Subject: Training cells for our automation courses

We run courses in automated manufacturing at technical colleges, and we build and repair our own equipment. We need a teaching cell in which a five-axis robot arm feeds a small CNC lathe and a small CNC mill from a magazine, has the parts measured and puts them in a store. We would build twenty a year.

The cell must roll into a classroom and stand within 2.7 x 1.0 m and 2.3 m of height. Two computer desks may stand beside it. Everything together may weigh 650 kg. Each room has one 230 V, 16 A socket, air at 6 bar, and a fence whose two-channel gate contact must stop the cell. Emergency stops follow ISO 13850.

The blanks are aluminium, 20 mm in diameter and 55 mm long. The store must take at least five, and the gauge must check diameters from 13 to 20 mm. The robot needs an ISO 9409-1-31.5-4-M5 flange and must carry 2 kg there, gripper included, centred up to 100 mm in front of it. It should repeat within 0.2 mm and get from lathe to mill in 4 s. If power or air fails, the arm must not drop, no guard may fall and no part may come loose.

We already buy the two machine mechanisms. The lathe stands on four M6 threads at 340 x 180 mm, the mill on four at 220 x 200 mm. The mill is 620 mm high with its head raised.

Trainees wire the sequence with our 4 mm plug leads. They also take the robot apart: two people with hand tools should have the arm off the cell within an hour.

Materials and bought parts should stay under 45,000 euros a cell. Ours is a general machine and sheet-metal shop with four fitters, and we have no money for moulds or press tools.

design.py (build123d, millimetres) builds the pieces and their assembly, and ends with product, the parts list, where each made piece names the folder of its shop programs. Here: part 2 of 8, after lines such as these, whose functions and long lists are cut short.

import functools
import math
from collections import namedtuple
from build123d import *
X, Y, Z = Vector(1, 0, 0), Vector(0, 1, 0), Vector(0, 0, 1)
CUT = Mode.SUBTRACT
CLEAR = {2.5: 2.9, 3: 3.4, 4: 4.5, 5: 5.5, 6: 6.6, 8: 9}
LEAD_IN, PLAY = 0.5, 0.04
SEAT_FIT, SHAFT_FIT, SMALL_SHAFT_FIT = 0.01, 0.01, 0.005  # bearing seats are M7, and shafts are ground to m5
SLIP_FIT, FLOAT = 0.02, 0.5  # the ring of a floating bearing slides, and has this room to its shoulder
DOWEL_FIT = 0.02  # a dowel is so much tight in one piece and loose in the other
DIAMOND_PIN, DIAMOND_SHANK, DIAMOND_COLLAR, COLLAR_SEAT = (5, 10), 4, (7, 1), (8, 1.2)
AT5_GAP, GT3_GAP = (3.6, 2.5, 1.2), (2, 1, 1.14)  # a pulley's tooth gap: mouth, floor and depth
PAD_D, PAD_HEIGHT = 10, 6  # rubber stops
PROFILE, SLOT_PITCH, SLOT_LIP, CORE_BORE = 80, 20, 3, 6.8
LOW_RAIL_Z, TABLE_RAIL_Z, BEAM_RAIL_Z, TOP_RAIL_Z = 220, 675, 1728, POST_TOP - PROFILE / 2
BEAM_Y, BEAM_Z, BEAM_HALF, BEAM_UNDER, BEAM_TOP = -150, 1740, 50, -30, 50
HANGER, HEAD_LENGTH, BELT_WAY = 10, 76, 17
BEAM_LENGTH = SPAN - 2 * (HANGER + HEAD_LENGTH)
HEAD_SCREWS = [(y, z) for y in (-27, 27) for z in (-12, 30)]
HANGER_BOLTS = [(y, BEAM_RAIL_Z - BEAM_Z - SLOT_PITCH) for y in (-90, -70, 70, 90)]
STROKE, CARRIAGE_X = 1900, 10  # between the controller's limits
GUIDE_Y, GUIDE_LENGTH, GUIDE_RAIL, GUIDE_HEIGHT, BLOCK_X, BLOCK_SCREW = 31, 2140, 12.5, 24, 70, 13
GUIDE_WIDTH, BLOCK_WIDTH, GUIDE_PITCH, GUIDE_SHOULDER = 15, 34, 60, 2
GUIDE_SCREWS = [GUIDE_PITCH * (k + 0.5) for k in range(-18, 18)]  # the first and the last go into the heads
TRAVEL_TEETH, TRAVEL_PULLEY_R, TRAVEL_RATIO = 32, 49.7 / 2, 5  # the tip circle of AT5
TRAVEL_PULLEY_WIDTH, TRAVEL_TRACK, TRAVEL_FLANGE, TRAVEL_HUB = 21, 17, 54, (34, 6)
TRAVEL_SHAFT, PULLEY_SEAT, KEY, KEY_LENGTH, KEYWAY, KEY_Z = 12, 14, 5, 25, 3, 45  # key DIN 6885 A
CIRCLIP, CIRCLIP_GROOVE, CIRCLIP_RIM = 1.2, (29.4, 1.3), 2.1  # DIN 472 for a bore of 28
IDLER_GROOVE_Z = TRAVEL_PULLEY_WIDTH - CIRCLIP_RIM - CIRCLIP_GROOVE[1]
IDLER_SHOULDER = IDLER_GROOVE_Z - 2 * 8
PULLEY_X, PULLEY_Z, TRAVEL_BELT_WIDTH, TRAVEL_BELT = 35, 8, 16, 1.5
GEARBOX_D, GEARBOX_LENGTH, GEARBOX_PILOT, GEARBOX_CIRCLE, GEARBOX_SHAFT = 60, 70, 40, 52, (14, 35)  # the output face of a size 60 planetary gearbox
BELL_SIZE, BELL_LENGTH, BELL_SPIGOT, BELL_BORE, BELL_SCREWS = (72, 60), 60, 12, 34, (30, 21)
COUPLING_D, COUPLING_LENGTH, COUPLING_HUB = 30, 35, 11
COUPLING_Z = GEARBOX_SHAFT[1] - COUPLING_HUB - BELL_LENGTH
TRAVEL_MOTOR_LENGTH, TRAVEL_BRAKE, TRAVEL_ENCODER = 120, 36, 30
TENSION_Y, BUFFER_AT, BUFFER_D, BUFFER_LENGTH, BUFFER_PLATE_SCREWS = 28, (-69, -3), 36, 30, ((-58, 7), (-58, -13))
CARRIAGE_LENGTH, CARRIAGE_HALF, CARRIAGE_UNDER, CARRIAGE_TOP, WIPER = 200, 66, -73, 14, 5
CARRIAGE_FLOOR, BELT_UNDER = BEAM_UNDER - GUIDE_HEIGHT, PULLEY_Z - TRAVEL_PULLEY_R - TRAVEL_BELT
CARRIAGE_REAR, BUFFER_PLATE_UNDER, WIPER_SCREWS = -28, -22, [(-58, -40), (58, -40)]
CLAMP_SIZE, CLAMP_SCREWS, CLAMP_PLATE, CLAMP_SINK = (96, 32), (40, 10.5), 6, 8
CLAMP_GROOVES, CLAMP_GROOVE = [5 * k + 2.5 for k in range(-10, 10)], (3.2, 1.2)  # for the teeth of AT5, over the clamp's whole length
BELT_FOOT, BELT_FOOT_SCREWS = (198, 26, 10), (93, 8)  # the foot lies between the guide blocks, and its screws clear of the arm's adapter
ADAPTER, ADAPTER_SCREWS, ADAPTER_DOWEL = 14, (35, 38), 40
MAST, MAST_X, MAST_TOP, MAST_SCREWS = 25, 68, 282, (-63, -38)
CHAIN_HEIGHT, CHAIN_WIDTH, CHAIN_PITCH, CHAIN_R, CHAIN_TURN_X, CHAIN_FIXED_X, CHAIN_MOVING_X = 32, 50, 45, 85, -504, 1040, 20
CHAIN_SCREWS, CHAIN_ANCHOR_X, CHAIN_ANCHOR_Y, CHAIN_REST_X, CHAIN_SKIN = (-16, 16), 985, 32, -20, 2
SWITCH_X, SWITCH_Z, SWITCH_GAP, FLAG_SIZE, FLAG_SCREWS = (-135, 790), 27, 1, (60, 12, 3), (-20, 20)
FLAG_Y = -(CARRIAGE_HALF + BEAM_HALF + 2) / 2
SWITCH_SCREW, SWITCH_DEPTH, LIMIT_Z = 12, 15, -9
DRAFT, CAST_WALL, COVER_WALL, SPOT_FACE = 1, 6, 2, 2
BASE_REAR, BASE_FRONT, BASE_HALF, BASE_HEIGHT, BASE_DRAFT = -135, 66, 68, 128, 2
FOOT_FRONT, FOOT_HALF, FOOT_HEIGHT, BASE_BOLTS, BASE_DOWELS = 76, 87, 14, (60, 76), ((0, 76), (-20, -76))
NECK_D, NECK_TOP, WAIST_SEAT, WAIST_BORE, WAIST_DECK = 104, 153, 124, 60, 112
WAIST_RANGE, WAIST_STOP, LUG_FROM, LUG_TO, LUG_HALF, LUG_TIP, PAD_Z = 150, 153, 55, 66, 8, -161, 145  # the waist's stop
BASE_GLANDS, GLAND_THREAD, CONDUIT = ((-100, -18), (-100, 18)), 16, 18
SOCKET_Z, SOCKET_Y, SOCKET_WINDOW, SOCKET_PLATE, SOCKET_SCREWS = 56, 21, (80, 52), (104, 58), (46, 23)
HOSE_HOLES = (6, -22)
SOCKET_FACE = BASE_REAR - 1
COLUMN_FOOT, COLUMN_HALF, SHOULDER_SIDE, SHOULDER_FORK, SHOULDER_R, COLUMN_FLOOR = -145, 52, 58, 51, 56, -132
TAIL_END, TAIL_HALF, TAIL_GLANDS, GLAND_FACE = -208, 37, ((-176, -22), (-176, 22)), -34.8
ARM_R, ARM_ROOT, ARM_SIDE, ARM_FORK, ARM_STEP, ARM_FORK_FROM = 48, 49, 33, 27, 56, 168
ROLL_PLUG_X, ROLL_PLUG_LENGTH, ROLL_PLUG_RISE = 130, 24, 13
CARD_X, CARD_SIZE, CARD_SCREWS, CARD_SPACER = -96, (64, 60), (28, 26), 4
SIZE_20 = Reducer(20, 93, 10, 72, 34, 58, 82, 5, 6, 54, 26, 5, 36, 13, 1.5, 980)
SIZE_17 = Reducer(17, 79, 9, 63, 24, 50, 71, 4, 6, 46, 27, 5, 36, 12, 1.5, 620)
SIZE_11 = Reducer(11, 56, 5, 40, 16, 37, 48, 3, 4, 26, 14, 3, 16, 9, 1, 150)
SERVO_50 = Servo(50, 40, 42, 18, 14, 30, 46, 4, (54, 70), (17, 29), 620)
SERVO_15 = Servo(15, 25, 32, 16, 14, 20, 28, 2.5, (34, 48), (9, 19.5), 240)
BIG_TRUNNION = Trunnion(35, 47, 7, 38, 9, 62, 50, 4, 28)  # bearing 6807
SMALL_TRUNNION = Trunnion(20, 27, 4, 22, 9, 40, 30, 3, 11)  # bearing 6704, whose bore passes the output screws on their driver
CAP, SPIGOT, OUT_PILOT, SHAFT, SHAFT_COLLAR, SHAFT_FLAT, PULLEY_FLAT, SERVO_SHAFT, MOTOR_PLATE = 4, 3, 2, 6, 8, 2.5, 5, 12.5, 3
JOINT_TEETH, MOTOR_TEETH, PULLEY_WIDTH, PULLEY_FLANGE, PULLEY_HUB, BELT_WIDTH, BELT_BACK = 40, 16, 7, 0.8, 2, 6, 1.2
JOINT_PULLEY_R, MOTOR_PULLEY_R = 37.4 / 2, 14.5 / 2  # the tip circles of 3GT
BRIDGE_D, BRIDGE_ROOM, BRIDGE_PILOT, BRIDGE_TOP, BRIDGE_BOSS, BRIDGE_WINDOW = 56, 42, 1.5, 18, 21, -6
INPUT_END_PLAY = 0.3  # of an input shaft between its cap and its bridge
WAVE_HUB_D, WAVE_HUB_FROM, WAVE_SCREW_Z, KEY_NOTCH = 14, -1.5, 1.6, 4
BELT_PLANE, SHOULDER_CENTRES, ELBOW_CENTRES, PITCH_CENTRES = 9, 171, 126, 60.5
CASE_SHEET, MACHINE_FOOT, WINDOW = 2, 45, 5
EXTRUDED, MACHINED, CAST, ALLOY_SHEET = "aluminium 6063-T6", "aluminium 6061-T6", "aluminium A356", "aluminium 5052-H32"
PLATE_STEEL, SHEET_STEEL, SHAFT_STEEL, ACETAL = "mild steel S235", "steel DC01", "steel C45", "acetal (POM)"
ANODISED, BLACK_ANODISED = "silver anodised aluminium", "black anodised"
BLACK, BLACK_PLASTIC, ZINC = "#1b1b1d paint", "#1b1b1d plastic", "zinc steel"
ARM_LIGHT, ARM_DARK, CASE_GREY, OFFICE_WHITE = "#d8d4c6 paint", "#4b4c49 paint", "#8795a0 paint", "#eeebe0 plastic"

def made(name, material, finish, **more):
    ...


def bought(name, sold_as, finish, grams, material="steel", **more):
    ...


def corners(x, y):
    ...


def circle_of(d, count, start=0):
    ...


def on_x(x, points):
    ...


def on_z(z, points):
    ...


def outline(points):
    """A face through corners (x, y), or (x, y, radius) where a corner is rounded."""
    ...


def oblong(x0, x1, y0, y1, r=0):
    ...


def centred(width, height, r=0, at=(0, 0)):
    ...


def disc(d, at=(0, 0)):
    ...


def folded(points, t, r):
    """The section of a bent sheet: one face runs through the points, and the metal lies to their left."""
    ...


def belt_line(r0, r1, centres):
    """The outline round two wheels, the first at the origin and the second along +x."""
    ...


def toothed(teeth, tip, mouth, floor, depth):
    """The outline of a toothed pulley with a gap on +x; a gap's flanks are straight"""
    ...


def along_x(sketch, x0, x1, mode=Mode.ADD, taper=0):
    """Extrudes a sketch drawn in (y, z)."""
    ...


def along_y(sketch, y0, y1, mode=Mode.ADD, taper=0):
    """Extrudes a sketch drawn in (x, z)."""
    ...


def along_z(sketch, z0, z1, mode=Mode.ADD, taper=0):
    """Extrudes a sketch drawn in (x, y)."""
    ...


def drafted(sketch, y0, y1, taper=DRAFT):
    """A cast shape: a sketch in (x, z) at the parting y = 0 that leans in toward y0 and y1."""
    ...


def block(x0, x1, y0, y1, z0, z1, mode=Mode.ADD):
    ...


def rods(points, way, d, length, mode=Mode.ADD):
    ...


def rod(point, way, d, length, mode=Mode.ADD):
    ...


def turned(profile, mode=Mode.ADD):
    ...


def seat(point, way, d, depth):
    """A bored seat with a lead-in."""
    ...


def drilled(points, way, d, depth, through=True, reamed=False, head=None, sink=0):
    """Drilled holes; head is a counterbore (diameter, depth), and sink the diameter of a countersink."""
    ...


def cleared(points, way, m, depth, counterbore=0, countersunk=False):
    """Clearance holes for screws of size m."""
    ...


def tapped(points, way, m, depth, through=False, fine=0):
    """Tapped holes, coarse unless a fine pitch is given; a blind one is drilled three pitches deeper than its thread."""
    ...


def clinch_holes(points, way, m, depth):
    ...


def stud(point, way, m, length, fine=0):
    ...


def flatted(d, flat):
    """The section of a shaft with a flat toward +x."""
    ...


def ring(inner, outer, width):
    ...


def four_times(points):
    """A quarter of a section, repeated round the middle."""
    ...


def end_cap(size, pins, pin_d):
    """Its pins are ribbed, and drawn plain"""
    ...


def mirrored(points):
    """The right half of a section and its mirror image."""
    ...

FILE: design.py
@made("Beam hanger", PLATE_STEEL, "#3c3c3c paint")
def make_beam_hanger():
    with BuildPart() as p:
        along_x(oblong(-100, 100, BEAM_RAIL_Z - BEAM_Z - PROFILE / 2, BEAM_TOP + 6, 5), 0, HANGER)
        cleared(on_x(HANGER, HEAD_SCREWS), -X, 6, HANGER, countersunk=True)
        cleared(on_x(HANGER, HANGER_BOLTS), -X, 6, HANGER)
        drilled([(HANGER, s * TENSION_Y, PULLEY_Z) for s in (-1, 1)], -X, 7.5, HANGER)  # key holes for the tension screws
        tapped([(HANGER, s * BUFFER_AT[0], BUFFER_AT[1]) for s in (-1, 1)], -X, 6, HANGER, through=True)
    return p.part


@bought("End buffer", "elastomer end-stop damper 36 x 30 with M6 stud, 55 J", "black rubber", 48, "rubber")
def make_end_buffer():
    with BuildPart() as p:
        turned([(0, 0), (BUFFER_D, 0, 3), (BUFFER_D, BUFFER_LENGTH, 3), (0, BUFFER_LENGTH)])
        stud((0, 0, 0), -Z, 6, 9)
    return p.part


GUIDE = "profile rail guide size 15, 2140 long, with two short blocks"


def guide_section(play=0):
    h = GUIDE_WIDTH / 2 + play
    return outline(mirrored([(h, 0), (h, -6 - play), (h - 2, -8), (h, -10 + play), (h, -GUIDE_RAIL - play)]))


@bought("Guide rail", GUIDE, "blackened steel", 2650)
def make_guide_rail():
    with BuildPart() as p:
        along_x(guide_section(), -GUIDE_LENGTH / 2, GUIDE_LENGTH / 2)
        cleared([(x, 0, -GUIDE_RAIL) for x in GUIDE_SCREWS], Z, 4, GUIDE_RAIL, counterbore=4.5)
    return p.part


@bought("Guide block", GUIDE, "steel", 90)
def make_guide_block():
    with BuildPart() as p:
        along_x(oblong(-BLOCK_WIDTH / 2, BLOCK_WIDTH / 2, -GUIDE_HEIGHT, -4.5) - guide_section(PLAY / 2), -20, 20)
        tapped([(0, s * BLOCK_SCREW, -GUIDE_HEIGHT) for s in (-1, 1)], Z, 4, 7.5)
    return p.part


KEY_TOP, HUB_SCREW_Z = PULLEY_SEAT / 2 - KEYWAY + KEY, -(TRAVEL_PULLEY_WIDTH + TRAVEL_HUB[1]) / 2


@bought("Travel pulley", "toothed pulley AT5, 32 teeth with zero-backlash gaps, flanged, bore 14 with keyway", "aluminium", 115, "aluminium")
def make_travel_pulley():
    half, track, (hub_d, hub) = TRAVEL_PULLEY_WIDTH / 2, TRAVEL_TRACK / 2, TRAVEL_HUB
    with BuildPart() as p:
        along_z(toothed(TRAVEL_TEETH, TRAVEL_PULLEY_R, *AT5_GAP), -track, track)
        for s in (-1, 1):
            rod((0, 0, s * track), Z * s, TRAVEL_FLANGE, half - track)
        rod((0, 0, -half), -Z, hub_d, hub)
        along_z(disc(PULLEY_SEAT) + oblong(0, KEY_TOP + 0.3, -KEY / 2, KEY / 2), -half - hub, half, CUT)
        tapped([(hub_d / 2, 0, HUB_SCREW_Z)], -X, 4, hub_d / 2 - KEY_TOP, through=True)
    return p.part


def key_outline():
    return centred(KEY, KEY_LENGTH, KEY / 2, (0, KEY_Z))


def drive_shaft_seats():
    """The diameter, start and end of the seats for coupling and rear bearing, for the pulley and for the front bearing."""
    journal, front = TRAVEL_SHAFT + SHAFT_FIT, BEAM_HALF + BELT_WAY
    return (journal, COUPLING_Z + COUPLING_LENGTH - COUPLING_HUB, BELL_SPIGOT), (PULLEY_SEAT - SLIP_FIT, BELL_SPIGOT, front), (journal, front, front + 8)


@made("Drive shaft", SHAFT_STEEL, "steel")
def make_drive_shaft():
    """Its z runs from the drive head's rear face toward the front."""
    (journal, start, _), (d, rear, front), (_, _, end) = drive_shaft_seats()
    with BuildPart() as p:
        turned([(0, start), (journal, start, LEAD_IN), (journal, rear), (d, rear), (d, front, 0.3), (journal, front), (journal, end, LEAD_IN), (0, end)])
        along_x(key_outline(), KEY_TOP - KEY, KEY_TOP, CUT)
    return p.part


@bought("Pulley key", "parallel key DIN 6885 A 5 x 5 x 25", "steel", 4.7)
def make_pulley_key():
    with BuildPart() as p:
        along_x(key_outline(), KEY_TOP - KEY, KEY_TOP)
    return p.part


@bought("Coupling", "backlash-free jaw coupling 30 x 35, 12.5 Nm, 25 Nm peak, clamp hubs bored 14 and 12", "aluminium", 45, "aluminium")
def make_coupling():
    """Its hubs, spider and clamp screws are drawn as one"""
    d, end, hub, wide, narrow = COUPLING_D, COUPLING_LENGTH, COUPLING_HUB, GEARBOX_SHAFT[0], TRAVEL_SHAFT + SHAFT_FIT
    with BuildPart() as p:
        turned([(wide, 0, LEAD_IN), (d, 0, LEAD_IN), (d, hub), (d - 1, hub), (d - 1, end - hub), (d, end - hub), (d, end, LEAD_IN), (narrow, end, LEAD_IN), (narrow, hub + 1), (wide, hub + 1)])
    return p.part


def gearbox_screws():
    return circle_of(GEARBOX_CIRCLE, 4, 45)


@made("Coupling housing", MACHINED, ANODISED)
def make_coupling_housing():
    """It carries the gearbox, and the drive shaft's floating bearing 6001"""
    hubs = (COUPLING_Z + COUPLING_HUB / 2, COUPLING_Z + COUPLING_LENGTH - COUPLING_HUB / 2)
    with BuildPart() as p:
        along_z(centred(*BELL_SIZE, 5), 0, -BELL_LENGTH)
        turned([(0, 0), (GEARBOX_PILOT - PLAY, 0), (GEARBOX_PILOT - PLAY, BELL_SPIGOT, LEAD_IN), (0, BELL_SPIGOT)])
        seat((0, 0, BELL_SPIGOT), -Z, 28 + SLIP_FIT, 8 + FLOAT)
        rod((0, 0, 0), Z, 24, BELL_SPIGOT, CUT)
        rod((0, 0, 0), -Z, BELL_BORE, BELL_LENGTH, CUT)
        seat((0, 0, -BELL_LENGTH), Z, GEARBOX_PILOT, 4)
        cleared(on_z(0, corners(*BELL_SCREWS)), -Z, 5, BELL_LENGTH)
        cleared(on_z(0, gearbox_screws()), -Z, 5, BELL_LENGTH, counterbore=7)
        drilled([(0, BELL_SIZE[1] / 2, z) for z in hubs], -Y, 8, (BELL_SIZE[1] - BELL_BORE) / 2 + 1)  # key holes for the clamp screws
    return p.part


@made("Idler roller", MACHINED, "aluminium")
def make_idler_roller():
    """Shoulder and circlip hold it on its bearings against the belt's side thrust."""
    d, w, flange = 2 * TRAVEL_PULLEY_R, TRAVEL_PULLEY_WIDTH, (TRAVEL_PULLEY_WIDTH - TRAVEL_TRACK) / 2
    with BuildPart() as p:
        turned([(25, 0), (TRAVEL_FLANGE, 0, LEAD_IN), (TRAVEL_FLANGE, flange), (d, flange), (d, w - flange), (TRAVEL_FLANGE, w - flange), (TRAVEL_FLANGE, w, LEAD_IN),
                (28 - SEAT_FIT, w, LEAD_IN), (28 - SEAT_FIT, IDLER_SHOULDER), (25, IDLER_SHOULDER)])  # two bearings 6001
        rod((0, 0, IDLER_GROOVE_Z), Z, *CIRCLIP_GROOVE, CUT)
    return p.part


@bought("Idler circlip", "retaining ring for bores DIN 472 28 x 1.2", "blackened steel", 1.8, "spring steel", flexible=True)
def make_idler_circlip():
    """As fitted; its band is drawn of even width"""
    d, eyes = CIRCLIP_GROOVE[0], [(11.4, s * 4) for s in (-1, 1)]
    with BuildPart() as p:
        along_z(disc(d) - disc(d - 2 * 2.9) - oblong(0, d, -4, 4), 0, CIRCLIP)
        rods(on_z(0, eyes), Z, 4.4, CIRCLIP)
        rods(on_z(0, eyes), Z, 2, CIRCLIP, CUT)
    return p.part


@made("Idler axle", SHAFT_STEEL, "steel")
def make_idler_axle():
    half = BEAM_HALF - 2
    with BuildPart() as p:
        turned([(0, -half), (TRAVEL_SHAFT + SHAFT_FIT, -half, LEAD_IN), (TRAVEL_SHAFT + SHAFT_FIT, half, LEAD_IN), (0, half)])
        tapped([(TRAVEL_SHAFT / 2 + 0.1, 0, s * TENSION_Y) for s in (-1, 1)], -X, 5, TRAVEL_SHAFT + 0.2, through=True)
    return p.part


def belt(r0, r1, centres, width, back):
    """Only its back is drawn, as a closed loop without teeth"""
    with BuildPart() as p:
        along_z(belt_line(r0 + back, r1 + back, centres) - belt_line(r0, r1, centres), -width / 2, width / 2)
    return p.part


@bought("Travel belt", "open toothed belt 16 AT5, steel-corded polyurethane, 1120 N", "black rubber", 230, "rubber")
def make_travel_belt():
    """3.5 mm at the idler stretch it to 450 N."""
    return belt(TRAVEL_PULLEY_R, TRAVEL_PULLEY_R, BEAM_LENGTH + 2 * PULLEY_X, TRAVEL_BELT_WIDTH, TRAVEL_BELT)


GEARBOX, TRAVEL_MOTOR = "planetary gearbox 60, 5:1, output shaft 14 x 35", "DC servo motor 48 V 400 W 1.3 Nm, absolute multi-turn encoder, 24 V spring brake 1.3 Nm"
MOTOR_FLANGE_SCREWS = circle_of(74, 4, 0)


@bought("Gearbox case", GEARBOX, "aluminium", 650)
def make_gearbox_case():
    bore = GEARBOX_SHAFT[0] + 0.1
    with BuildPart() as p:
        turned([(0, 3), (GEARBOX_PILOT - PLAY, 3, LEAD_IN), (GEARBOX_PILOT - PLAY, 0), (GEARBOX_D, 0), (GEARBOX_D, 10 - GEARBOX_LENGTH), (0, 10 - GEARBOX_LENGTH)])
        along_z(Rot(0, 0, 45) * centred(62, 62, 8), 10 - GEARBOX_LENGTH, -GEARBOX_LENGTH)
        turned([(0, 3), (bore, 3), (bore, -20), (44, -20), (44, -45), (11, -45), (11, 3 - GEARBOX_LENGTH), (40, 3 - GEARBOX_LENGTH), (40, -GEARBOX_LENGTH), (0, -GEARBOX_LENGTH)], CUT)
        rod((0, 0, -45), -Z, 20.1, 21, CUT)
        tapped(on_z(0, gearbox_screws()), -Z, 5, 8.5)
        tapped(on_z(-GEARBOX_LENGTH, MOTOR_FLANGE_SCREWS), Z, 4, 10, through=True)
    return p.part


@bought("Gearbox output", GEARBOX, "steel", 280)
def make_gearbox_output():
    d, length = GEARBOX_SHAFT
    with BuildPart() as p:
        turned([(0, -44.9), (43.9, -44.9), (43.9, -20.1), (d, -20.1), (d, length, LEAD_IN), (0, length)])
    return p.part


@bought("Gearbox input", GEARBOX, "steel", 50)
def make_gearbox_input():
    with BuildPart() as p:
        along_z(disc(20) - flatted(10, 4), -45.1, -65.9)
    return p.part


@bought("Travel motor", TRAVEL_MOTOR, BLACK, 1980)
def make_travel_motor():
    end = -TRAVEL_MOTOR_LENGTH
    with BuildPart() as p:
        along_z(Rot(0, 0, 45) * centred(62, 62, 8), 0, -8)
        turned([(0, 2.5), (40 - PLAY, 2.5, LEAD_IN), (40 - PLAY, 0), (60, 0), (60, end, 1), (0, end)])
        turned([(0, 2.5), (10.1, 2.5), (10.1, -15), (36, -15), (36, -105), (0, -105)], CUT)
        cleared(on_z(0, MOTOR_FLANGE_SCREWS), -Z, 4, 8)
    return p.part


@bought("Travel brake", TRAVEL_MOTOR, "blackened steel", 450)
def make_travel_brake():
    """Without power it stops the carriage from full speed in 100 mm"""
    with BuildPart() as p:
        turned([(0, 0), (58, 0), (58, -TRAVEL_BRAKE, 2), (0, -TRAVEL_BRAKE)])
    return p.part


@bought("Travel encoder", TRAVEL_MOTOR, BLACK, 120)
def make_travel_encoder():
    with BuildPart() as p:
        turned([(0, 0), (48, 0), (48, -TRAVEL_ENCODER, 3), (0, -TRAVEL_ENCODER)])
    return p.part


@bought("Travel rotor", TRAVEL_MOTOR, "steel", 700)
def make_travel_rotor():
    with BuildPart() as p:
        turned([(0, -104.9), (35, -104.9), (35, -15.1), (10, -15.1), (10, 3), (0, 3)])
        along_z(flatted(10, 4), 3, 22)
    return p.part


@functools.cache
def carriage_section(stock=0):
    """It wraps round the beam; the rear wall is low, so that it passes under the gearbox. Stock is what is faced off its underside."""
    h, inner, floor, under = CARRIAGE_HALF, BEAM_HALF + 2, CARRIAGE_FLOOR + GUIDE_SHOULDER, CARRIAGE_UNDER - stock
    grooves = [(-h + deep, z + rise) for z in (-4, -22, -54) for deep, rise in ((0, 2), (2, 2), (2, -2), (0, -2))]
    return outline([(-h, CARRIAGE_UNDER + 4), (4 + stock - h, under), (h, under), (h, CARRIAGE_REAR), (inner, CARRIAGE_REAR), (inner, floor), (-inner, floor),
                    (-inner, CARRIAGE_TOP), (-h, CARRIAGE_TOP), *grooves])


def block_seat():
    """From y to y: the front blocks lie against its shoulder."""
    return -GUIDE_Y - BLOCK_WIDTH / 2, GUIDE_Y + BLOCK_WIDTH / 2 + 1


FLAG_SEATS = ((FLAG_Y, CARRIAGE_TOP), (-FLAG_Y, CARRIAGE_REAR))


def block_screws():
    return [(x, y + s * BLOCK_SCREW) for x, y in corners(BLOCK_X, GUIDE_Y) for s in (-1, 1)]


@made("Carriage", EXTRUDED, ANODISED)
def make_carriage():
    floor = CARRIAGE_FLOOR - CARRIAGE_UNDER
    with BuildPart() as p:
        along_x(carriage_section(), -CARRIAGE_LENGTH / 2, CARRIAGE_LENGTH / 2)
        block(-CARRIAGE_LENGTH, CARRIAGE_LENGTH, *block_seat(), CARRIAGE_FLOOR, CARRIAGE_FLOOR + GUIDE_SHOULDER, CUT)
        cleared(on_z(CARRIAGE_UNDER, block_screws() + corners(*BELT_FOOT_SCREWS)), Z, 4, floor, counterbore=5)
        drilled([(0, s * ADAPTER_DOWEL, CARRIAGE_UNDER) for s in (-1, 1)], Z, 6 + DOWEL_FIT, floor, reamed=True)
        tapped(on_z(CARRIAGE_UNDER, corners(*ADAPTER_SCREWS)), Z, 8, floor, through=True)
        tapped([(x, y, z) for x in FLAG_SCREWS for y, z in FLAG_SEATS], -Z, 3, 7)
        tapped([(MAST_X, CARRIAGE_HALF, z) for z in MAST_SCREWS], -Y, 6, 14, through=True)
        for s in (-1, 1):
            tapped(on_x(s * CARRIAGE_LENGTH / 2, [*WIPER_SCREWS, *BUFFER_PLATE_SCREWS]), X * -s, 4, 9)
    return p.part


@made("Switch flag", PLATE_STEEL, ZINC)
def make_switch_flag():
    """The steel that the travel switches sense"""
    with BuildPart() as p:
        along_z(centred(*FLAG_SIZE[:2], 2), 0, FLAG_SIZE[2])
        cleared([(x, 0, FLAG_SIZE[2]) for x in FLAG_SCREWS], -Z, 3, FLAG_SIZE[2], countersunk=True)
    return p.part


@made("Wiper", ACETAL, BLACK_PLASTIC)
def make_wiper():
    h, inner, floor = CARRIAGE_HALF + 1, BEAM_HALF + 1, BEAM_UNDER - GUIDE_RAIL - 1
    with BuildPart() as p:
        along_x(outline([(-h, CARRIAGE_UNDER + 6, 3), (h, CARRIAGE_UNDER + 6, 3), (h, CARRIAGE_REAR, 3), (inner, CARRIAGE_REAR), (inner, floor, 3), (-inner, floor, 3),
                         (-inner, BUFFER_PLATE_UNDER - 0.5), (-h, BUFFER_PLATE_UNDER - 0.5)]), -WIPER / 2, WIPER / 2)
        cleared(on_x(WIPER / 2, WIPER_SCREWS), -X, 4, WIPER)
    return p.part


@made("Buffer plate", PLATE_STEEL, BLACK)
def make_buffer_plate():
    """It meets the whole face of an end buffer, and goes on either end of the carriage."""
    with BuildPart() as p:
        along_x(oblong(BUFFER_AT[0] - BUFFER_D / 2 - 2, -BEAM_HALF - 1, BUFFER_PLATE_UNDER, 2 * BUFFER_AT[1] - BUFFER_PLATE_UNDER, 3), 0, WIPER)
        cleared(on_x(WIPER, BUFFER_PLATE_SCREWS), -X, 4, WIPER, countersunk=True)
    return p.part


@made("Belt block", MACHINED, "aluminium")
def make_belt_block():
    """It is screwed to the clamp and the belt's ends in the open, and then to the carriage by its foot."""
    height, (length, width, foot), end = BELT_UNDER - CARRIAGE_FLOOR, BELT_FOOT, CLAMP_SIZE[0] / 2
    quarter = [(end - 7, CLAMP_SIZE[1] / 2, 3), (end - 2, width / 2, 6.5), (length / 2, width / 2, 3)]
    half = [*((x, -y, r) for x, y, r in quarter), *reversed(quarter)]
    plan = outline([*half, *((-x, -y, r) for x, y, r in half)])
    with BuildPart() as p:
        along_z(plan, 0, foot)
        along_z(plan & centred(*CLAMP_SIZE), foot, height)
        cleared(on_z(0, corners(*CLAMP_SCREWS)), Z, 4, height, counterbore=CLAMP_SINK)
        tapped(on_z(0, corners(*BELT_FOOT_SCREWS)), Z, 4, foot, through=True)
    return p.part


@made("Belt clamp", PLATE_STEEL, ZINC)
def make_belt_clamp():
    """The belt's two ends meet under it, with their teeth in its grooves."""
    with BuildPart() as p:
        along_z(centred(*CLAMP_SIZE, 3), 0, CLAMP_PLATE)
        for x in CLAMP_GROOVES:
            along_z(centred(CLAMP_GROOVE[0], CLAMP_SIZE[1], 0, (x, 0)), 0, CLAMP_GROOVE[1], CUT)
        tapped(on_z(CLAMP_PLATE, corners(*CLAMP_SCREWS)), -Z, 4, CLAMP_PLATE, through=True)
    return p.part


@made("Arm adapter", MACHINED, ANODISED)
def make_arm_adapter():
    with BuildPart() as p:
        along_z(oblong(BASE_REAR, FOOT_FRONT, -FOOT_HALF, FOOT_HALF, 12), 0, -ADAPTER)
        cleared(on_z(0, corners(*ADAPTER_SCREWS[::-1])), -Z, 8, ADAPTER, countersunk=True)
        tapped(on_z(0, corners(*BASE_BOLTS)), -Z, 8, ADAPTER, through=True)
        drilled(on_z(0, [*BASE_DOWELS, *circle_of(2 * ADAPTER_DOWEL, 2)]), -Z, 6 - DOWEL_FIT, ADAPTER, reamed=True)
    return p.part


@functools.cache
def mast_section():
    h = MAST / 2
    return outline(four_times([(h, 1 - h), (h, -2), (h - 3, -2), (h - 3, 2), (h, 2), (h, h - 1)])) - disc(5)


@made("Chain mast", EXTRUDED, ANODISED)
def make_chain_mast():
    with BuildPart() as p:
        along_z(mast_section(), CARRIAGE_UNDER, MAST_TOP)
        cleared([(0, MAST / 2, z) for z in (*MAST_SCREWS, MAST_TOP - MAST / 2)], -Y, 6, MAST)
    return p.part


@made("Mast arm", EXTRUDED, ANODISED)
def make_mast_arm():
    with BuildPart() as p:
        along_y(mast_section(), -40, CARRIAGE_HALF)
        tapped([(0, CARRIAGE_HALF, 0)], -Y, 6, 18, through=True)
        cleared([(0, y, MAST / 2) for y in CHAIN_SCREWS], -Z, 5, MAST)
    return p.part


@bought("Mast cap", "profile end cap 25 x 25", BLACK_PLASTIC, 2, "PA6")
def make_mast_cap():
    return end_cap(MAST, [(0, 0)], 5)


CHAIN_LOW = BEAM_TOP + CHAIN_SKIN + CHAIN_HEIGHT / 2
CHAIN_TOP = CHAIN_LOW + 2 * CHAIN_R + CHAIN_HEIGHT / 2
CHAIN_LUG_X, CHAIN_BRACKET_HALF = CHAIN_MOVING_X - CARRIAGE_X - MAST_X + 12, CHAIN_WIDTH / 2 + 7


@made("Chain bracket", ALLOY_SHEET, ANODISED)
def make_chain_bracket():
    h, t = CHAIN_BRACKET_HALF, MAST_TOP - MAST - CHAIN_TOP
    with BuildPart() as p:
        along_x(folded([(h, -CHAIN_HEIGHT), (h, t), (-h, t), (-h, -CHAIN_HEIGHT)], t, t), CHAIN_LUG_X - 12, MAST / 2)
        clinch_holes([(0, y, t) for y in CHAIN_SCREWS], -Z, 5, t)
        for s in (-1, 1):
            cleared([(CHAIN_LUG_X, s * h, -CHAIN_HEIGHT / 2)], Y * -s, 4, t)
    return p.part


CHAIN = "closed energy chain 50 x 32, radius 85, 53 links"


def link_seams(joints, play=0):
    with BuildPart(mode=Mode.PRIVATE) as seam:
        Box(3, CHAIN_WIDTH + 8, CHAIN_HEIGHT + 8)
        Box(3, CHAIN_WIDTH - 2 + 2 * play, CHAIN_HEIGHT - 2 + 2 * play, mode=CUT)
    with Locations(*[Pos(x, 0, z) * Rot(0, -turn, 0) for x, z, turn in joints]):
        add(seam.part, mode=CUT)


def chain_section(z, grown=0):
    return centred(CHAIN_WIDTH + 2 * grown, CHAIN_HEIGHT + 2 * grown, 0, (0, z))


@bought("Chain run", CHAIN, "#2f2f2f plastic", 350, "PA6")
def make_chain_run():
    """The links that always lie on the beam; those that the bend lays down slide into them"""
    with BuildPart() as p:
        along_x(chain_section(CHAIN_LOW, CHAIN_SKIN), CHAIN_REST_X, CHAIN_FIXED_X)
        block(CHAIN_ANCHOR_X - 12, CHAIN_ANCHOR_X + 12, -CHAIN_ANCHOR_Y - 6, CHAIN_ANCHOR_Y + 6, BEAM_TOP, BEAM_TOP + 3)
        along_x(chain_section(CHAIN_LOW, PLAY), CHAIN_REST_X, CHAIN_FIXED_X, CUT)
        link_seams([(x, CHAIN_LOW, 0) for x in range(CHAIN_REST_X + CHAIN_PITCH, CHAIN_ANCHOR_X - 20, CHAIN_PITCH)], CHAIN_SKIN)
        cleared([(CHAIN_ANCHOR_X, s * CHAIN_ANCHOR_Y, BEAM_TOP) for s in (-1, 1)], Z, 4, 3)
    return p.part


@bought("Chain bend", CHAIN, "#2f2f2f plastic", 900, "PA6")
def make_chain_bend():
    """It rolls along at half the carriage's speed."""
    h, middle, tail = CHAIN_HEIGHT / 2, CHAIN_LOW + CHAIN_R, CHAIN_TURN_X + STROKE // 2 + 60

    def run(r):
        turn = [(CHAIN_TURN_X + x, middle + z) for x, z in circle_of(2 * r, 12, 90)[:7]]
        return [(CHAIN_TURN_X + 20, middle + r), *turn, (tail, middle - r)]

    with BuildPart() as p:
        along_y(outline(run(CHAIN_R + h) + run(CHAIN_R - h)[::-1]), -CHAIN_WIDTH / 2, CHAIN_WIDTH / 2)
        along_y(outline(run(CHAIN_R + h - 4) + run(CHAIN_R - h + 4)[::-1]), 4 - CHAIN_WIDTH / 2, CHAIN_WIDTH / 2 - 4, CUT)
        link_seams([(x, CHAIN_LOW, 0) for x in range(CHAIN_TURN_X + CHAIN_PITCH, tail, CHAIN_PITCH)])
        link_seams([(CHAIN_TURN_X + x, middle + z, 30 * k) for k, (x, z) in enumerate(circle_of(2 * CHAIN_R, 12, 90)[:7])])
    return p.part


@bought("Chain end link", CHAIN, "#2f2f2f plastic", 16, "PA6")
def make_chain_end_link():
    """Its threads are brass inserts"""
    with BuildPart() as p:
        along_x(chain_section(-CHAIN_HEIGHT / 2) - chain_section(-CHAIN_HEIGHT / 2, -4), CHAIN_LUG_X - 12, CHAIN_LUG_X + 12)
        for s in (-1, 1):
            boss = (CHAIN_LUG_X, s * (CHAIN_WIDTH / 2 + 4), -CHAIN_HEIGHT / 2)
            rod(boss, Y * -s, 16, 4)
            tapped([boss], Y * -s, 4, 8, through=True)
    return p.part


def beam_switch(flag_seat, countersunk=False):
    """Its barrel is set to the flag, whose seat lies so far above the switch's screw."""
    with BuildPart() as p:
        block(-8, SWITCH_SCREW + 6, -SWITCH_DEPTH, 0, -6, 12)
        rod((0, FLAG_Y + BEAM_HALF, flag_seat + FLAG_SIZE[2] + SWITCH_GAP), Z, 8, 62)
        cleared([(SWITCH_SCREW, -SWITCH_DEPTH, 0)], Y, 4, SWITCH_DEPTH, countersunk=countersunk)
    return p.part


@bought("Proximity switch", "inductive proximity switch M8 24 V, 2 mm range, set in a clamp block", "stainless steel", 40)
def make_proximity_switch():
    return beam_switch(CARRIAGE_TOP - SWITCH_Z)


@bought("Limit sensor", "inductive proximity switch M8 24 V, normally closed, 2 mm range, set in a clamp block", "stainless steel", 40)
def make_limit_sensor():
    """Behind the beam at each end of the stroke; its screw is sunk, so that the mast passes"""
    return beam_switch(CARRIAGE_REAR - LIMIT_Z, countersunk=True)


# ---------------------------------------------------------------- Arm: bought drives

def bolt_circle(r):
    return circle_of(r.circle, r.count)


def output_circle(r):
    return circle_of(r.out_circle, r.count)


def output_dowels(r):
    """Two dowels as thick as the output screws carry the torque, between two pairs of them."""
    return circle_of(r.dowel_circle, 2, 90 if r.count == 6 else 45)


def reducer_housing(r, threaded=False):
    """Circular spline and outer race; z runs from the input face to the output."""
    end, race = r.length - OUT_PILOT - 1, r.length - OUT_PILOT - 3.5
    groove = r.recess + 2 + r.cord
    with BuildPart() as p:
        turned([(r.recess, 0), (groove - 1.4 * r.cord, 0), (groove - 1.4 * r.cord, 0.8 * r.cord), (groove + 1.4 * r.cord, 0.8 * r.cord), (groove + 1.4 * r.cord, 0),
                (r.d - PLAY, 0, LEAD_IN), (r.d - PLAY, r.flange), (r.pilot - PLAY, r.flange), (r.pilot - PLAY, end, LEAD_IN), (r.out + PLAY, end), (r.out + PLAY, race + 2),
                (r.out + 4 + PLAY, race), (r.out + PLAY, race - 2), (r.out + PLAY, SPIGOT + 0.5), (r.recess, SPIGOT + 0.5)])
        if threaded:
            tapped(on_z(0, bolt_circle(r)), Z, r.screw, r.flange, through=True)
        else:
            cleared(on_z(0, bolt_circle(r)), Z, r.screw, r.flange)
    return p.part


def reducer_output(r):
    """Flexspline cup, inner race of the cross-roller bearing and output flange."""
    d, race = r.out - PLAY, r.length - OUT_PILOT - 3.5
    with BuildPart() as p:
        turned([(0, r.wave + 0.5), (r.out - 2, r.wave + 0.5), (r.out - 2, SPIGOT + 1), (d, SPIGOT + 1), (d, race - 2), (d + 4, race), (d, race + 2), (d, r.length, LEAD_IN), (0, r.length)])
        tapped(on_z(r.length, output_circle(r)), -Z, r.out_screw, 2 * r.out_screw, through=True)
        drilled(on_z(r.length, output_dowels(r)), -Z, r.out_screw + DOWEL_FIT, r.out_screw + 1, through=False)
    return p.part


def wave_generator(r, hub=False):
    """On a motor's shaft it has a hub, whose set screw bears on the flat and takes the thrust."""
    with BuildPart() as p:
        with BuildSketch(Plane.XY.offset(SPIGOT + 1)):
            Ellipse(r.out / 2 - 1.05, r.out / 2 - 1.5)
        extrude(amount=r.wave - SPIGOT - 1)
        if hub:
            along_z(disc(WAVE_HUB_D), WAVE_HUB_FROM, SPIGOT + 1)
            tapped([(WAVE_HUB_D / 2, 0, WAVE_SCREW_Z)], -X, 3, WAVE_HUB_D / 2 - SHAFT_FLAT, through=True)
        along_z(flatted(SHAFT, SHAFT_FLAT), WAVE_HUB_FROM, r.wave, CUT)
    return p.part


def servo_screws(s):
    return circle_of(s.circle, 4, 45)


def servo_stator(s):
    """The flange's face lies at z = 0 and the shaft points up."""
    with BuildPart() as p:
        along_z(centred(s.square, s.square, s.square / 10), 0, -s.case)
        rod((0, 0, 0), Z, s.pilot - PLAY, 2)
        turned([(0, 2), (SHAFT + 0.06, 2), (SHAFT + 0.06, -8), (s.square / 2, -8), (s.square / 2, 4 - s.case), (SHAFT + 0.06, 4 - s.case), (SHAFT + 0.06, -s.case), (0, -s.case)], CUT)
        tapped(on_z(0, servo_screws(s)), -Z, s.screw, 7)
    return p.part


def servo_rotor(s):
    with BuildPart() as p:
        turned([(0, -s.case - 8), (SHAFT, -s.case - 8), (SHAFT, 4.1 - s.case), (s.square / 2 - 1, 4.1 - s.case), (s.square / 2 - 1, -8.1), (SHAFT - 0.01, -8.1),
                (SHAFT - 0.01, SERVO_SHAFT, 0.3), (0, SERVO_SHAFT)])
        block(SHAFT_FLAT, SHAFT, -SHAFT, SHAFT, 3, SERVO_SHAFT, CUT)
    return p.part


def servo_brake(s):
    with BuildPart() as p:
        along_z(centred(s.square - 1, s.square - 1, s.square / 4) - disc(SHAFT + 0.5), 0, -s.brake)
    return p.part


def servo_encoder(s, socket=True):
    """It carries the motor's keyed socket toward -x, or there its lead leaves it."""
    with BuildPart() as p:
        turned([(0, -9), (SHAFT + 0.5, -9), (SHAFT + 0.5, 0), (s.square - 4, 0), (s.square - 4, -s.encoder, 1), (0, -s.encoder)])
        if socket:
            block(-s.square / 2, -7, -7, 7, 2 - s.encoder, -2)
            along_x(outline([(-5, -11), (5, -11), (5, -5), (3, -3), (-5, -3)]), -s.square / 2, 1.5 - s.square / 2, CUT)
    return p.part


REDUCER_20 = "strain wave reducer size 20, 160:1, with cross-roller bearing and lip seal"
REDUCER_17 = "strain wave reducer size 17, 80:1, with cross-roller bearing and lip seal"
REDUCER_PITCH = "strain wave reducer size 11, 50:1, with output bearing and lip seal"
REDUCER_ROLL = "strain wave reducer size 11, 100:1, with output bearing and lip seal"
ARM_SERVO = "AC servo motor 48 V 50 W 0.16 Nm, 6000 rpm at most, absolute encoder, 24 V spring brake"
WRIST_SERVO = "AC servo motor 48 V 15 W 0.048 Nm, 6000 rpm at most, absolute encoder, 24 V spring brake where fitted"


@bought("Main circular spline", REDUCER_20, "steel", 0.55 * SIZE_20.grams)
def make_main_circular_spline():
    return reducer_housing(SIZE_20)


@bought("Main flexspline", REDUCER_20, "steel", 0.35 * SIZE_20.grams)
def make_main_flexspline():
    return reducer_output(SIZE_20)


@bought("Main wave generator", REDUCER_20, "steel", 0.1 * SIZE_20.grams)
def make_main_wave_generator():
    return wave_generator(SIZE_20)


@bought("Waist wave generator", REDUCER_20, "steel", 0.1 * SIZE_20.grams)
def make_waist_wave_generator():
    return wave_generator(SIZE_20, hub=True)

@bought("Elbow circular spline", REDUCER_17, "steel", 0.6 * SIZE_17.grams)
def make_elbow_circular_spline():
    return reducer_housing(SIZE_17, threaded=True)


@bought("Elbow flexspline", REDUCER_17, "steel", 0.25 * SIZE_17.grams)
def make_elbow_flexspline():
    return reducer_output(SIZE_17)


@bought("Elbow wave generator", REDUCER_17, "steel", 0.15 * SIZE_17.grams)
def make_elbow_wave_generator():
    return wave_generator(SIZE_17)


@bought("Pitch circular spline", REDUCER_PITCH, "steel", 0.7 * SIZE_11.grams)
def make_pitch_circular_spline():
    return reducer_housing(SIZE_11)


@bought("Pitch flexspline", REDUCER_PITCH, "steel", 0.2 * SIZE_11.grams)
def make_pitch_flexspline():
    return reducer_output(SIZE_11)


@bought("Pitch wave generator", REDUCER_PITCH, "steel", 0.1 * SIZE_11.grams)
def make_pitch_wave_generator():
    return wave_generator(SIZE_11)


@bought("Roll circular spline", REDUCER_ROLL, "steel", 0.7 * SIZE_11.grams)
def make_roll_circular_spline():
    return reducer_housing(SIZE_11)


@bought("Roll flexspline", REDUCER_ROLL, "steel", 0.2 * SIZE_11.grams)
def make_roll_flexspline():
    return reducer_output(SIZE_11)


@bought("Roll wave generator", REDUCER_ROLL, "steel", 0.1 * SIZE_11.grams)
def make_roll_wave_generator():
    return wave_generator(SIZE_11, hub=True)


@bought("Arm motor stator", ARM_SERVO, BLACK, 0.53 * SERVO_50.grams)
def make_arm_motor_stator():
    return servo_stator(SERVO_50)


@bought("Arm motor rotor", ARM_SERVO, "steel", 0.12 * SERVO_50.grams)
def make_arm_motor_rotor():
    return servo_rotor(SERVO_50)


@bought("Arm motor brake", ARM_SERVO, "blackened steel", 0.27 * SERVO_50.grams)
def make_arm_motor_brake():
    return servo_brake(SERVO_50)


@bought("Arm motor encoder", ARM_SERVO, "#a02020 plastic", 0.08 * SERVO_50.grams)
def make_arm_motor_encoder():
    return servo_encoder(SERVO_50)


@bought("Wrist motor stator", WRIST_SERVO, BLACK, 0.55 * SERVO_15.grams)
def make_wrist_motor_stator():
    return servo_stator(SERVO_15)


@bought("Wrist motor rotor", WRIST_SERVO, "steel", 0.1 * SERVO_15.grams)
def make_wrist_motor_rotor():
    return servo_rotor(SERVO_15)


@bought("Wrist motor brake", WRIST_SERVO, "blackened steel", 0.27 * SERVO_15.grams)
def make_wrist_motor_brake():
    return servo_brake(SERVO_15)


@bought("Wrist motor encoder", WRIST_SERVO, "#a02020 plastic", 0.08 * SERVO_15.grams)
def make_wrist_motor_encoder():
    return servo_encoder(SERVO_15)


@bought("Roll motor encoder", WRIST_SERVO, "#a02020 plastic", 0.08 * SERVO_15.grams)
def make_roll_motor_encoder():
    """Its lead and plug are drawn out through the wrist's liner ahead of the motor as that goes in."""
    return servo_encoder(SERVO_15, socket=False)


@bought("Roll motor plug", "keyed in-line plug and socket, 7 mm round, 8 poles 2 A and screen, in a self-adhesive holder", "stainless steel", 6, "brass")
def make_roll_motor_plug():
    with BuildPart() as p:
        along_z(centred(12, 12, 1), 0, 1.5)
        along_z(centred(6, 5), 1.5, ROLL_PLUG_RISE)
        rod((-ROLL_PLUG_LENGTH / 2, 0, ROLL_PLUG_RISE), X, 7, ROLL_PLUG_LENGTH)
    return p.part


def arm_pulley(teeth, tip, hub=0):
    half = PULLEY_WIDTH / 2
    with BuildPart() as p:
        along_z(toothed(teeth, tip, *GT3_GAP), -half, half)
        for s in (-1, 1):
            rod((0, 0, s * half), Z * s, 2 * tip + 3, PULLEY_FLANGE)
        along_z(disc(8), -half - hub, half + hub)
        along_z(disc(SHAFT + 0.01), -PULLEY_WIDTH, PULLEY_WIDTH, CUT)
        tapped([(tip, 0, 0)], -X, 3, tip - 2, through=True)
    return p.part


@bought("Motor pulley", "toothed pulley 3GT, 16 teeth, flanged, bore 6", "aluminium", 6, "aluminium")
def make_motor_pulley():
    return arm_pulley(MOTOR_TEETH, MOTOR_PULLEY_R)


@bought("Joint pulley", "toothed pulley 3GT, 40 teeth, flanged, bore 6", "aluminium", 25, "aluminium")
def make_joint_pulley():
    """Its hubs bear on the inner rings of the bearings beside it."""
    return arm_pulley(JOINT_TEETH, JOINT_PULLEY_R, PULLEY_HUB)


@bought("Shoulder belt", "toothed belt 6 3GT x 426", "black rubber", 6, "rubber")
def make_shoulder_belt():
    return belt(JOINT_PULLEY_R, MOTOR_PULLEY_R, SHOULDER_CENTRES, BELT_WIDTH, BELT_BACK)


@bought("Elbow belt", "toothed belt 6 3GT x 336", "black rubber", 5, "rubber")
def make_elbow_belt():
    return belt(JOINT_PULLEY_R, MOTOR_PULLEY_R, ELBOW_CENTRES, BELT_WIDTH, BELT_BACK)


@bought("Pitch belt", "toothed belt 6 3GT x 207", "black rubber", 3, "rubber")
def make_pitch_belt():
    return belt(JOINT_PULLEY_R, MOTOR_PULLEY_R, PITCH_CENTRES, BELT_WIDTH, BELT_BACK)


@bought("Motor spacer", "spacer sleeve 4.3 x 9 x 10", ZINC, 4)
def make_motor_spacer():
    return ring(4.3, 9, SIZE_20.flange)


@bought("Pitch spacer", "spacer sleeve 3.2 x 7 x 5", ZINC, 1)
def make_pitch_spacer():
    return ring(3.2, 7, SIZE_11.flange)


@bought("Card spacer", "spacer sleeve 3.2 x 6 x 4, nylon", "white plastic", 0.1, "PA6")
def make_card_spacer():
    return ring(3.2, 6, CARD_SPACER)


# ---------------------------------------------------------------- Arm: joint pieces

def input_bearings(cheek=0):
    """Where the two bearings 686 of an input shaft begin: one at each side of the pulley, or both in a cap that reaches through a cheek."""
    hub = PULLEY_WIDTH / 2 + PULLEY_HUB
    return (hub - BELT_PLANE - cheek, SPIGOT - 5) if cheek else (-BELT_PLANE - hub - INPUT_END_PLAY - 5, hub - BELT_PLANE)


def bridge_screws():
    """At the wrist they are three of the reducer's own."""
    return [(x, y) for x, y in bolt_circle(SIZE_11) if x > BRIDGE_WINDOW]


def bearing_cap(r):
    """Closes a reducer and centres the bridge; the lip behind its bearing takes the wave generator's inward thrust."""
    d, floor, lip = max(r.d - PLAY, BRIDGE_D + 4), BRIDGE_PILOT - CAP, input_bearings()[1] + 5
    turned([(BRIDGE_D, -CAP, 0.3), (d, -CAP, LEAD_IN), (d, 0), (r.recess - PLAY, 0), (r.recess - PLAY, SPIGOT, LEAD_IN), (11, SPIGOT), (11, lip), (13 - SEAT_FIT, lip),
            (13 - SEAT_FIT, floor, 0.3), (BRIDGE_D, floor)])


@made("Shoulder cap", MACHINED, "aluminium")
def make_shoulder_cap():
    with BuildPart() as p:
        bearing_cap(SIZE_20)
        cleared(on_z(-CAP, bolt_circle(SIZE_20)), Z, SIZE_20.screw, CAP)
        tapped(on_z(SPIGOT, bridge_screws()), -Z, 3, SPIGOT + CAP - BRIDGE_PILOT, through=True)
    return p.part


@made("Elbow cap", MACHINED, "aluminium")
def make_elbow_cap():
    """It reaches through the cheek; the web between its two bearings takes the thrust both ways."""
    r, cheek, bore = SIZE_17, ARM_SIDE - ARM_FORK, 13 - SEAT_FIT
    back, (outer, inner) = -cheek - CAP, input_bearings(cheek)
    with BuildPart() as p:
        turned([(bore, back, 0.3), (r.d - PLAY, back, LEAD_IN), (r.d - PLAY, -cheek), (r.recess - PLAY, -cheek), (r.recess - PLAY, SPIGOT, LEAD_IN), (bore, SPIGOT, 0.3),
                (bore, inner), (11, inner), (11, outer + 5), (bore, outer + 5)])
        cleared(on_z(back, bolt_circle(r)), Z, r.screw, CAP)
    return p.part


@made("Pitch cap", MACHINED, "aluminium")
def make_pitch_cap():
    with BuildPart() as p:
        bearing_cap(SIZE_11)
        cleared(on_z(0, bolt_circle(SIZE_11)), -Z, SIZE_11.screw, CAP - BRIDGE_PILOT)
    return p.part


@made("Bearing bridge", MACHINED, "aluminium")
def make_bearing_bridge():
    """It reaches over a joint's pulley, carries the shaft's outer bearing and takes the outward thrust; the belt leaves through its window."""
    d, foot, lip = BRIDGE_D - PLAY, BRIDGE_PILOT - CAP, input_bearings()[0]
    with BuildPart() as p:
        turned([(11, -BRIDGE_BOSS), (20, -BRIDGE_BOSS, LEAD_IN), (20, -BRIDGE_TOP), (d, -BRIDGE_TOP, LEAD_IN), (d, foot, 0.3), (BRIDGE_ROOM, foot), (BRIDGE_ROOM, lip + 5),
                (13 - SEAT_FIT, lip + 5, 0.3), (13 - SEAT_FIT, lip), (11, lip)])
        block(-BRIDGE_D, BRIDGE_WINDOW, -BRIDGE_D, BRIDGE_D, lip + 5, foot, CUT)
        cleared(on_z(foot, bridge_screws()), -Z, 3, BRIDGE_TOP + foot)
    return p.part


def key_notch(r, turn=0):
    """The way through the spigot to the wave generator's set screw."""
    return Rot(0, 0, turn) * oblong(0, r.recess / 2 + 2, -KEY_NOTCH / 2, KEY_NOTCH / 2)


def motor_flange(r, s, turn=0):
    """Closes a reducer and carries the motor that drives it directly."""
    with BuildPart() as p:
        turned([(s.pilot, -CAP, LEAD_IN), (r.d - 0.3, -CAP, LEAD_IN), (r.d - 0.3, 0), (r.recess - PLAY, 0), (r.recess - PLAY, SPIGOT, LEAD_IN), (s.pilot, SPIGOT)])
        along_z(key_notch(r, turn), 0, SPIGOT, CUT)
        cleared(on_z(0, bolt_circle(r)), -Z, r.screw, CAP)
        cleared(on_z(SPIGOT, circle_of(s.circle, 4, 45 + turn)), -Z, s.screw, CAP + SPIGOT, counterbore=4)
    return p.part


@made("Waist motor flange", MACHINED, "aluminium")
def make_waist_motor_flange():
    return motor_flange(SIZE_20, SERVO_50)


@made("Roll motor flange", MACHINED, "aluminium")
def make_roll_motor_flange():
    return motor_flange(SIZE_11, SERVO_15, 45)


def input_seats(r, cheek=0):
    """The diameter, start and end of an input shaft's seats: for the pulley, for the cap's bearings and for the wave generator."""
    outer, inner = input_bearings(cheek)
    end, tight_from = (outer - PULLEY_HUB - PULLEY_WIDTH - PULLEY_FLANGE, outer) if cheek else (outer, inner)
    return (SHAFT - SLIP_FIT, end, tight_from), (SHAFT + SMALL_SHAFT_FIT, tight_from + 0.5, inner + 5), (SHAFT + SHAFT_FIT, SPIGOT + 1, r.wave)


def input_shaft(r, cheek=0):
    """Two flats carry the torque from the pulley to the wave generator."""
    (slip, end, step), (tight, start, collar), (press, neck, tip) = input_seats(r, cheek)
    with BuildPart() as p:
        turned([(0, end), (slip, end, 0.3), (slip, step), (tight, start), (tight, collar), (SHAFT_COLLAR, collar), (SHAFT_COLLAR, neck), (press, neck), (press, tip, 0.3), (0, tip)])
        block(SHAFT_FLAT, SHAFT, -SHAFT, SHAFT, neck, tip, CUT)
        along_x(centred(2 * SHAFT, PULLEY_FLAT, 0, (0, -cheek - BELT_PLANE)), SHAFT_FLAT, SHAFT, CUT)
    return p.part


@made("Shoulder shaft", SHAFT_STEEL, "steel")
def make_shoulder_shaft():
    return input_shaft(SIZE_20)


@made("Elbow shaft", SHAFT_STEEL, "steel")
def make_elbow_shaft():
    return input_shaft(SIZE_17, ARM_SIDE - ARM_FORK)


@made("Pitch shaft", SHAFT_STEEL, "steel")
def make_pitch_shaft():
    return input_shaft(SIZE_11)


def trunnion_screws(t):
    return circle_of(t.circle, 4, 45)


def trunnion(t):
    """The hollow pivot on the cable side, on which the bearing floats; z runs inward from the cheek's outer face."""
    end = t.reach + t.width
    with BuildPart() as p:
        turned([(t.bore, -CAP, 1), (t.flange, -CAP, LEAD_IN), (t.flange, 0), (t.pilot - PLAY, 0), (t.pilot - PLAY, t.reach - FLOAT, 0.3), (t.bearing - SLIP_FIT, t.reach - FLOAT),
                (t.bearing - SLIP_FIT, end, LEAD_IN), (t.bore, end, LEAD_IN)])
        cleared(on_z(-CAP, trunnion_screws(t)), Z, t.screw, CAP, countersunk=True)
    return p.part


@made("Trunnion", SHAFT_STEEL, "blackened steel")
def make_trunnion():
    return trunnion(BIG_TRUNNION)


@made("Wrist trunnion", SHAFT_STEEL, "blackened steel")
def make_wrist_trunnion():
    return trunnion(SMALL_TRUNNION)


def plate_screw(s):
    return math.ceil(s.screw)


def motor_plate(s):
    """Its slots let the motor slide to tension the belt."""
    with BuildPart() as p:
        with BuildSketch():
            RectangleRounded(*s.plate, 4)
            Circle(s.pilot / 2 + 0.1, mode=CUT)
            with Locations(*corners(*s.slots)):
                SlotCenterToCenter(4, CLEAR[plate_screw(s)], mode=CUT)
        extrude(amount=MOTOR_PLATE)
        cleared(on_z(MOTOR_PLATE, servo_screws(s)), -Z, s.screw, MOTOR_PLATE)
    return p.part


@made("Motor plate", PLATE_STEEL, ZINC)
def make_motor_plate():
    return motor_plate(SERVO_50)


@made("Pitch motor plate", PLATE_STEEL, ZINC)
def make_pitch_motor_plate():
    return motor_plate(SERVO_15)


# ---------------------------------------------------------------- Arm: links

def about(x, points):
    return [(x + u, v) for u, v in points]


def pin_holes(points, way, r, depth):
    """The reamed holes for a reducer's round dowel and for its diamond pin."""
    for at, head in zip(points, (None, COLLAR_SEAT)):
        drilled([at], way, r.out_screw - DOWEL_FIT, depth, reamed=True, head=head)


def motor_window(s, x):
    return centred(s.square + 9, s.square + 5, 5, (x, 0))


def base_plan(inset=0):
    return outline([(BASE_REAR + inset, inset - BASE_HALF, 14 - inset), (BASE_FRONT - inset, inset - BASE_HALF, 40 - inset),
                    (BASE_FRONT - inset, BASE_HALF - inset, 40 - inset), (BASE_REAR + inset, BASE_HALF - inset, 14 - inset)])


def pad_seat(side, radius=(LUG_FROM + LUG_TO) / 2):
    """A point of the face that carries one of the waist's rubber stops, and the way out of that face."""
    turn = side * WAIST_STOP
    return Vector(radius, side * (LUG_HALF + PAD_HEIGHT), PAD_Z).rotate(Axis.Z, turn), (Y * -side).rotate(Axis.Z, turn)


def stop_block():
    """The plan of the block behind the neck, at its foot."""
    draft = (PAD_Z - BASE_HEIGHT) * math.tan(math.radians(DRAFT))
    seats = [pad_seat(side, radius) for side, radius in ((1, LUG_FROM - 10), (1, LUG_TO + 6), (-1, LUG_TO + 6), (-1, LUG_FROM - 10))]
    return outline([(*tuple(at + out * draft)[:2], 2) for at, out in seats])


@functools.cache
def base_body():
    with BuildPart() as p:
        along_z(base_plan(), 0, BASE_HEIGHT, taper=BASE_DRAFT)
        fillet(p.edges().group_by(Axis.Z)[-1], 5)
        along_z(oblong(-FOOT_FRONT, FOOT_FRONT, -FOOT_HALF, FOOT_HALF, 12), 0, FOOT_HEIGHT, taper=BASE_DRAFT)
        turned([(0, BASE_HEIGHT), (NECK_D + 8, BASE_HEIGHT), (NECK_D + 2, BASE_HEIGHT + 3), (NECK_D, NECK_TOP), (0, NECK_TOP)])
        along_z(stop_block(), BASE_HEIGHT, PAD_Z + PAD_D / 2 + 1, taper=DRAFT)
        along_z(oblong(SOCKET_FACE - 4, BASE_REAR + 8, -SOCKET_PLATE[0] / 2 - 2, SOCKET_PLATE[0] / 2 + 2), 0, SOCKET_Z + SOCKET_PLATE[1] / 2 + 2, taper=DRAFT)
    return p.part


@functools.cache
def base_room():
    roof = BASE_HEIGHT - CAST_WALL - 2
    with BuildPart() as p:
        along_z(base_plan(CAST_WALL), 0, roof, taper=BASE_DRAFT)
        fillet(p.edges().group_by(Axis.Z)[-1], 3)
        along_y(outline([(-80, BASE_HEIGHT), (-80, roof), (-58, roof, 5), (-54, WAIST_DECK, 5), (BASE_FRONT, WAIST_DECK), (BASE_FRONT, BASE_HEIGHT)]), -BASE_HALF, BASE_HALF, CUT)
    return p.part


@made("Base", CAST, ARM_DARK)
def make_base():
    with BuildPart() as p:
        add(base_body())
        add(base_room(), mode=CUT)
        block(SOCKET_FACE - 10, SOCKET_FACE, -BASE_HALF, BASE_HALF, 0, BASE_HEIGHT, CUT)
        along_x(centred(*SOCKET_WINDOW, 6.5, (0, SOCKET_Z)), SOCKET_FACE, BASE_REAR + 12, CUT)
        seat((0, 0, NECK_TOP), -Z, SIZE_20.d, NECK_TOP - WAIST_SEAT)
        rod((0, 0, WAIST_SEAT), -Z, WAIST_BORE, WAIST_SEAT - WAIST_DECK, CUT)
        rods(on_z(FOOT_HEIGHT - SPOT_FACE, corners(*BASE_BOLTS)), Z, 14, SPOT_FACE, CUT)
        tapped(on_z(WAIST_SEAT, bolt_circle(SIZE_20)), -Z, SIZE_20.screw, WAIST_SEAT - WAIST_DECK, through=True)
        tapped(on_z(BASE_HEIGHT, BASE_GLANDS), -Z, GLAND_THREAD, CAST_WALL + 2, through=True)
        tapped([(SOCKET_FACE, y, SOCKET_Z + z) for y, z in corners(*SOCKET_SCREWS)], X, 3, 11, through=True)
        for at, out in map(pad_seat, (-1, 1)):
            tapped([at + out * 0.1], -out, 4, 8)
        cleared(on_z(0, corners(*BASE_BOLTS)), Z, 8, FOOT_HEIGHT)
        drilled(on_z(0, BASE_DOWELS), Z, 6 + DOWEL_FIT, FOOT_HEIGHT, reamed=True)
    return p.part


@made("Socket plate", SHEET_STEEL, ARM_DARK)
def make_socket_plate():
    with BuildPart() as p:
        with BuildSketch():
            RectangleRounded(*SOCKET_PLATE, 4)
            with Locations((-SOCKET_Y, 0), (SOCKET_Y, 0)):
                RectangleRounded(30, 16, 2, mode=CUT)
        extrude(amount=CASE_SHEET)
        cleared(on_z(CASE_SHEET, corners(*SOCKET_SCREWS)), -Z, 3, CASE_SHEET)
        drilled([(s * HOSE_HOLES[0], -HOSE_HOLES[1], CASE_SHEET) for s in (-1, 1)], -Z, 6, CASE_SHEET)
        clinch_holes(on_z(CASE_SHEET, corners(SOCKET_Y, 14)), -Z, 3, CASE_SHEET)
    return p.part


@bought("Base connector", "keyed rectangular connector 24 poles 5 A, panel socket with hooded plug", "brass", 90)
def make_base_connector():
    with BuildPart() as p:
        along_z(centred(29.5, 15.5, 2), -12, 0)
        along_z(centred(38, 36, 3), 0, 2)
        along_z(centred(36, 20, 4), 2, 30, taper=3)
        cleared([(0, s * 14, 2) for s in (-1, 1)], -Z, 3, 2)
    return p.part


@bought("Conduit gland", "conduit fitting M16, straight", "chrome", 30, "brass")
def make_conduit_gland():
    with BuildPart() as p:
        with BuildSketch():
            RegularPolygon(14, 6)
        extrude(amount=7)
        turned([(0, 7), (24, 7), (24, 20, 2), (0, 20)])
        stud((0, 0, 0), -Z, GLAND_THREAD, 7)
        turned([(0, -7), (12, -7), (12, 10), (CONDUIT + 0.5, 10), (CONDUIT + 0.5, 20), (0, 20)], CUT)
    return p.part


ELBOW_RISE, ELBOW_REACH = 23, 26


@bought("Conduit elbow", "conduit fitting M16, 90 degrees, swivelling", BLACK_PLASTIC, 14, "PA6")
def make_conduit_elbow():
    with BuildPart() as p:
        turned([(0, 0), (22, 0), (22, 9), (27, 9), (27, ELBOW_RISE + 14, 5), (0, ELBOW_RISE + 14)])
        rod((0, 0, ELBOW_RISE), X, 24, ELBOW_REACH)
        stud((0, 0, 0), -Z, GLAND_THREAD, 5)
        rod((0, 0, -5), Z, 12, ELBOW_RISE + 5, CUT)
        rod((-7, 0, ELBOW_RISE), X, CONDUIT + 0.5, ELBOW_REACH + 7, CUT)
    return p.part


@functools.cache
def shoulder_side():
    with BuildSketch() as s:
        add(outline([(-COLUMN_HALF, COLUMN_FOOT + 16, 8), (9 - COLUMN_HALF, COLUMN_FOOT, 3), (COLUMN_HALF - 9, COLUMN_FOOT, 3), (COLUMN_HALF, COLUMN_FOOT + 16, 8), (SHOULDER_R, -60),
                     (SHOULDER_R, SHOULDER_R, SHOULDER_R), (-26, SHOULDER_R, 50), (-48, TAIL_HALF, 8), (TAIL_END, TAIL_HALF, 6), (TAIL_END, -TAIL_HALF, 6), (-SHOULDER_R, -TAIL_HALF, 4)]))
    return s.sketch


def stop_lug():
    """It reaches past the base's neck to the waist's stops."""
    side = [(COLUMN_HALF - 6, COLUMN_FOOT + 6), (LUG_FROM, COLUMN_FOOT + 6, 3), (LUG_FROM, LUG_TIP, 2), (LUG_TO, LUG_TIP, 2), (LUG_TO, COLUMN_FOOT + 18, 8), (COLUMN_HALF - 6, COLUMN_FOOT + 38)]
    return drafted(outline(side), -LUG_HALF, LUG_HALF)


@functools.cache
def shoulder_body():
    with BuildPart() as p:
        add([drafted(shoulder_side(), -SHOULDER_SIDE, SHOULDER_SIDE), stop_lug()])
    return p.part


def ramp(x):
    """The height of the wall behind the upper arm, which lets it lean back by 60 degrees."""
    return -x * math.tan(math.radians(30)) - (ARM_R + 3) / math.cos(math.radians(30))
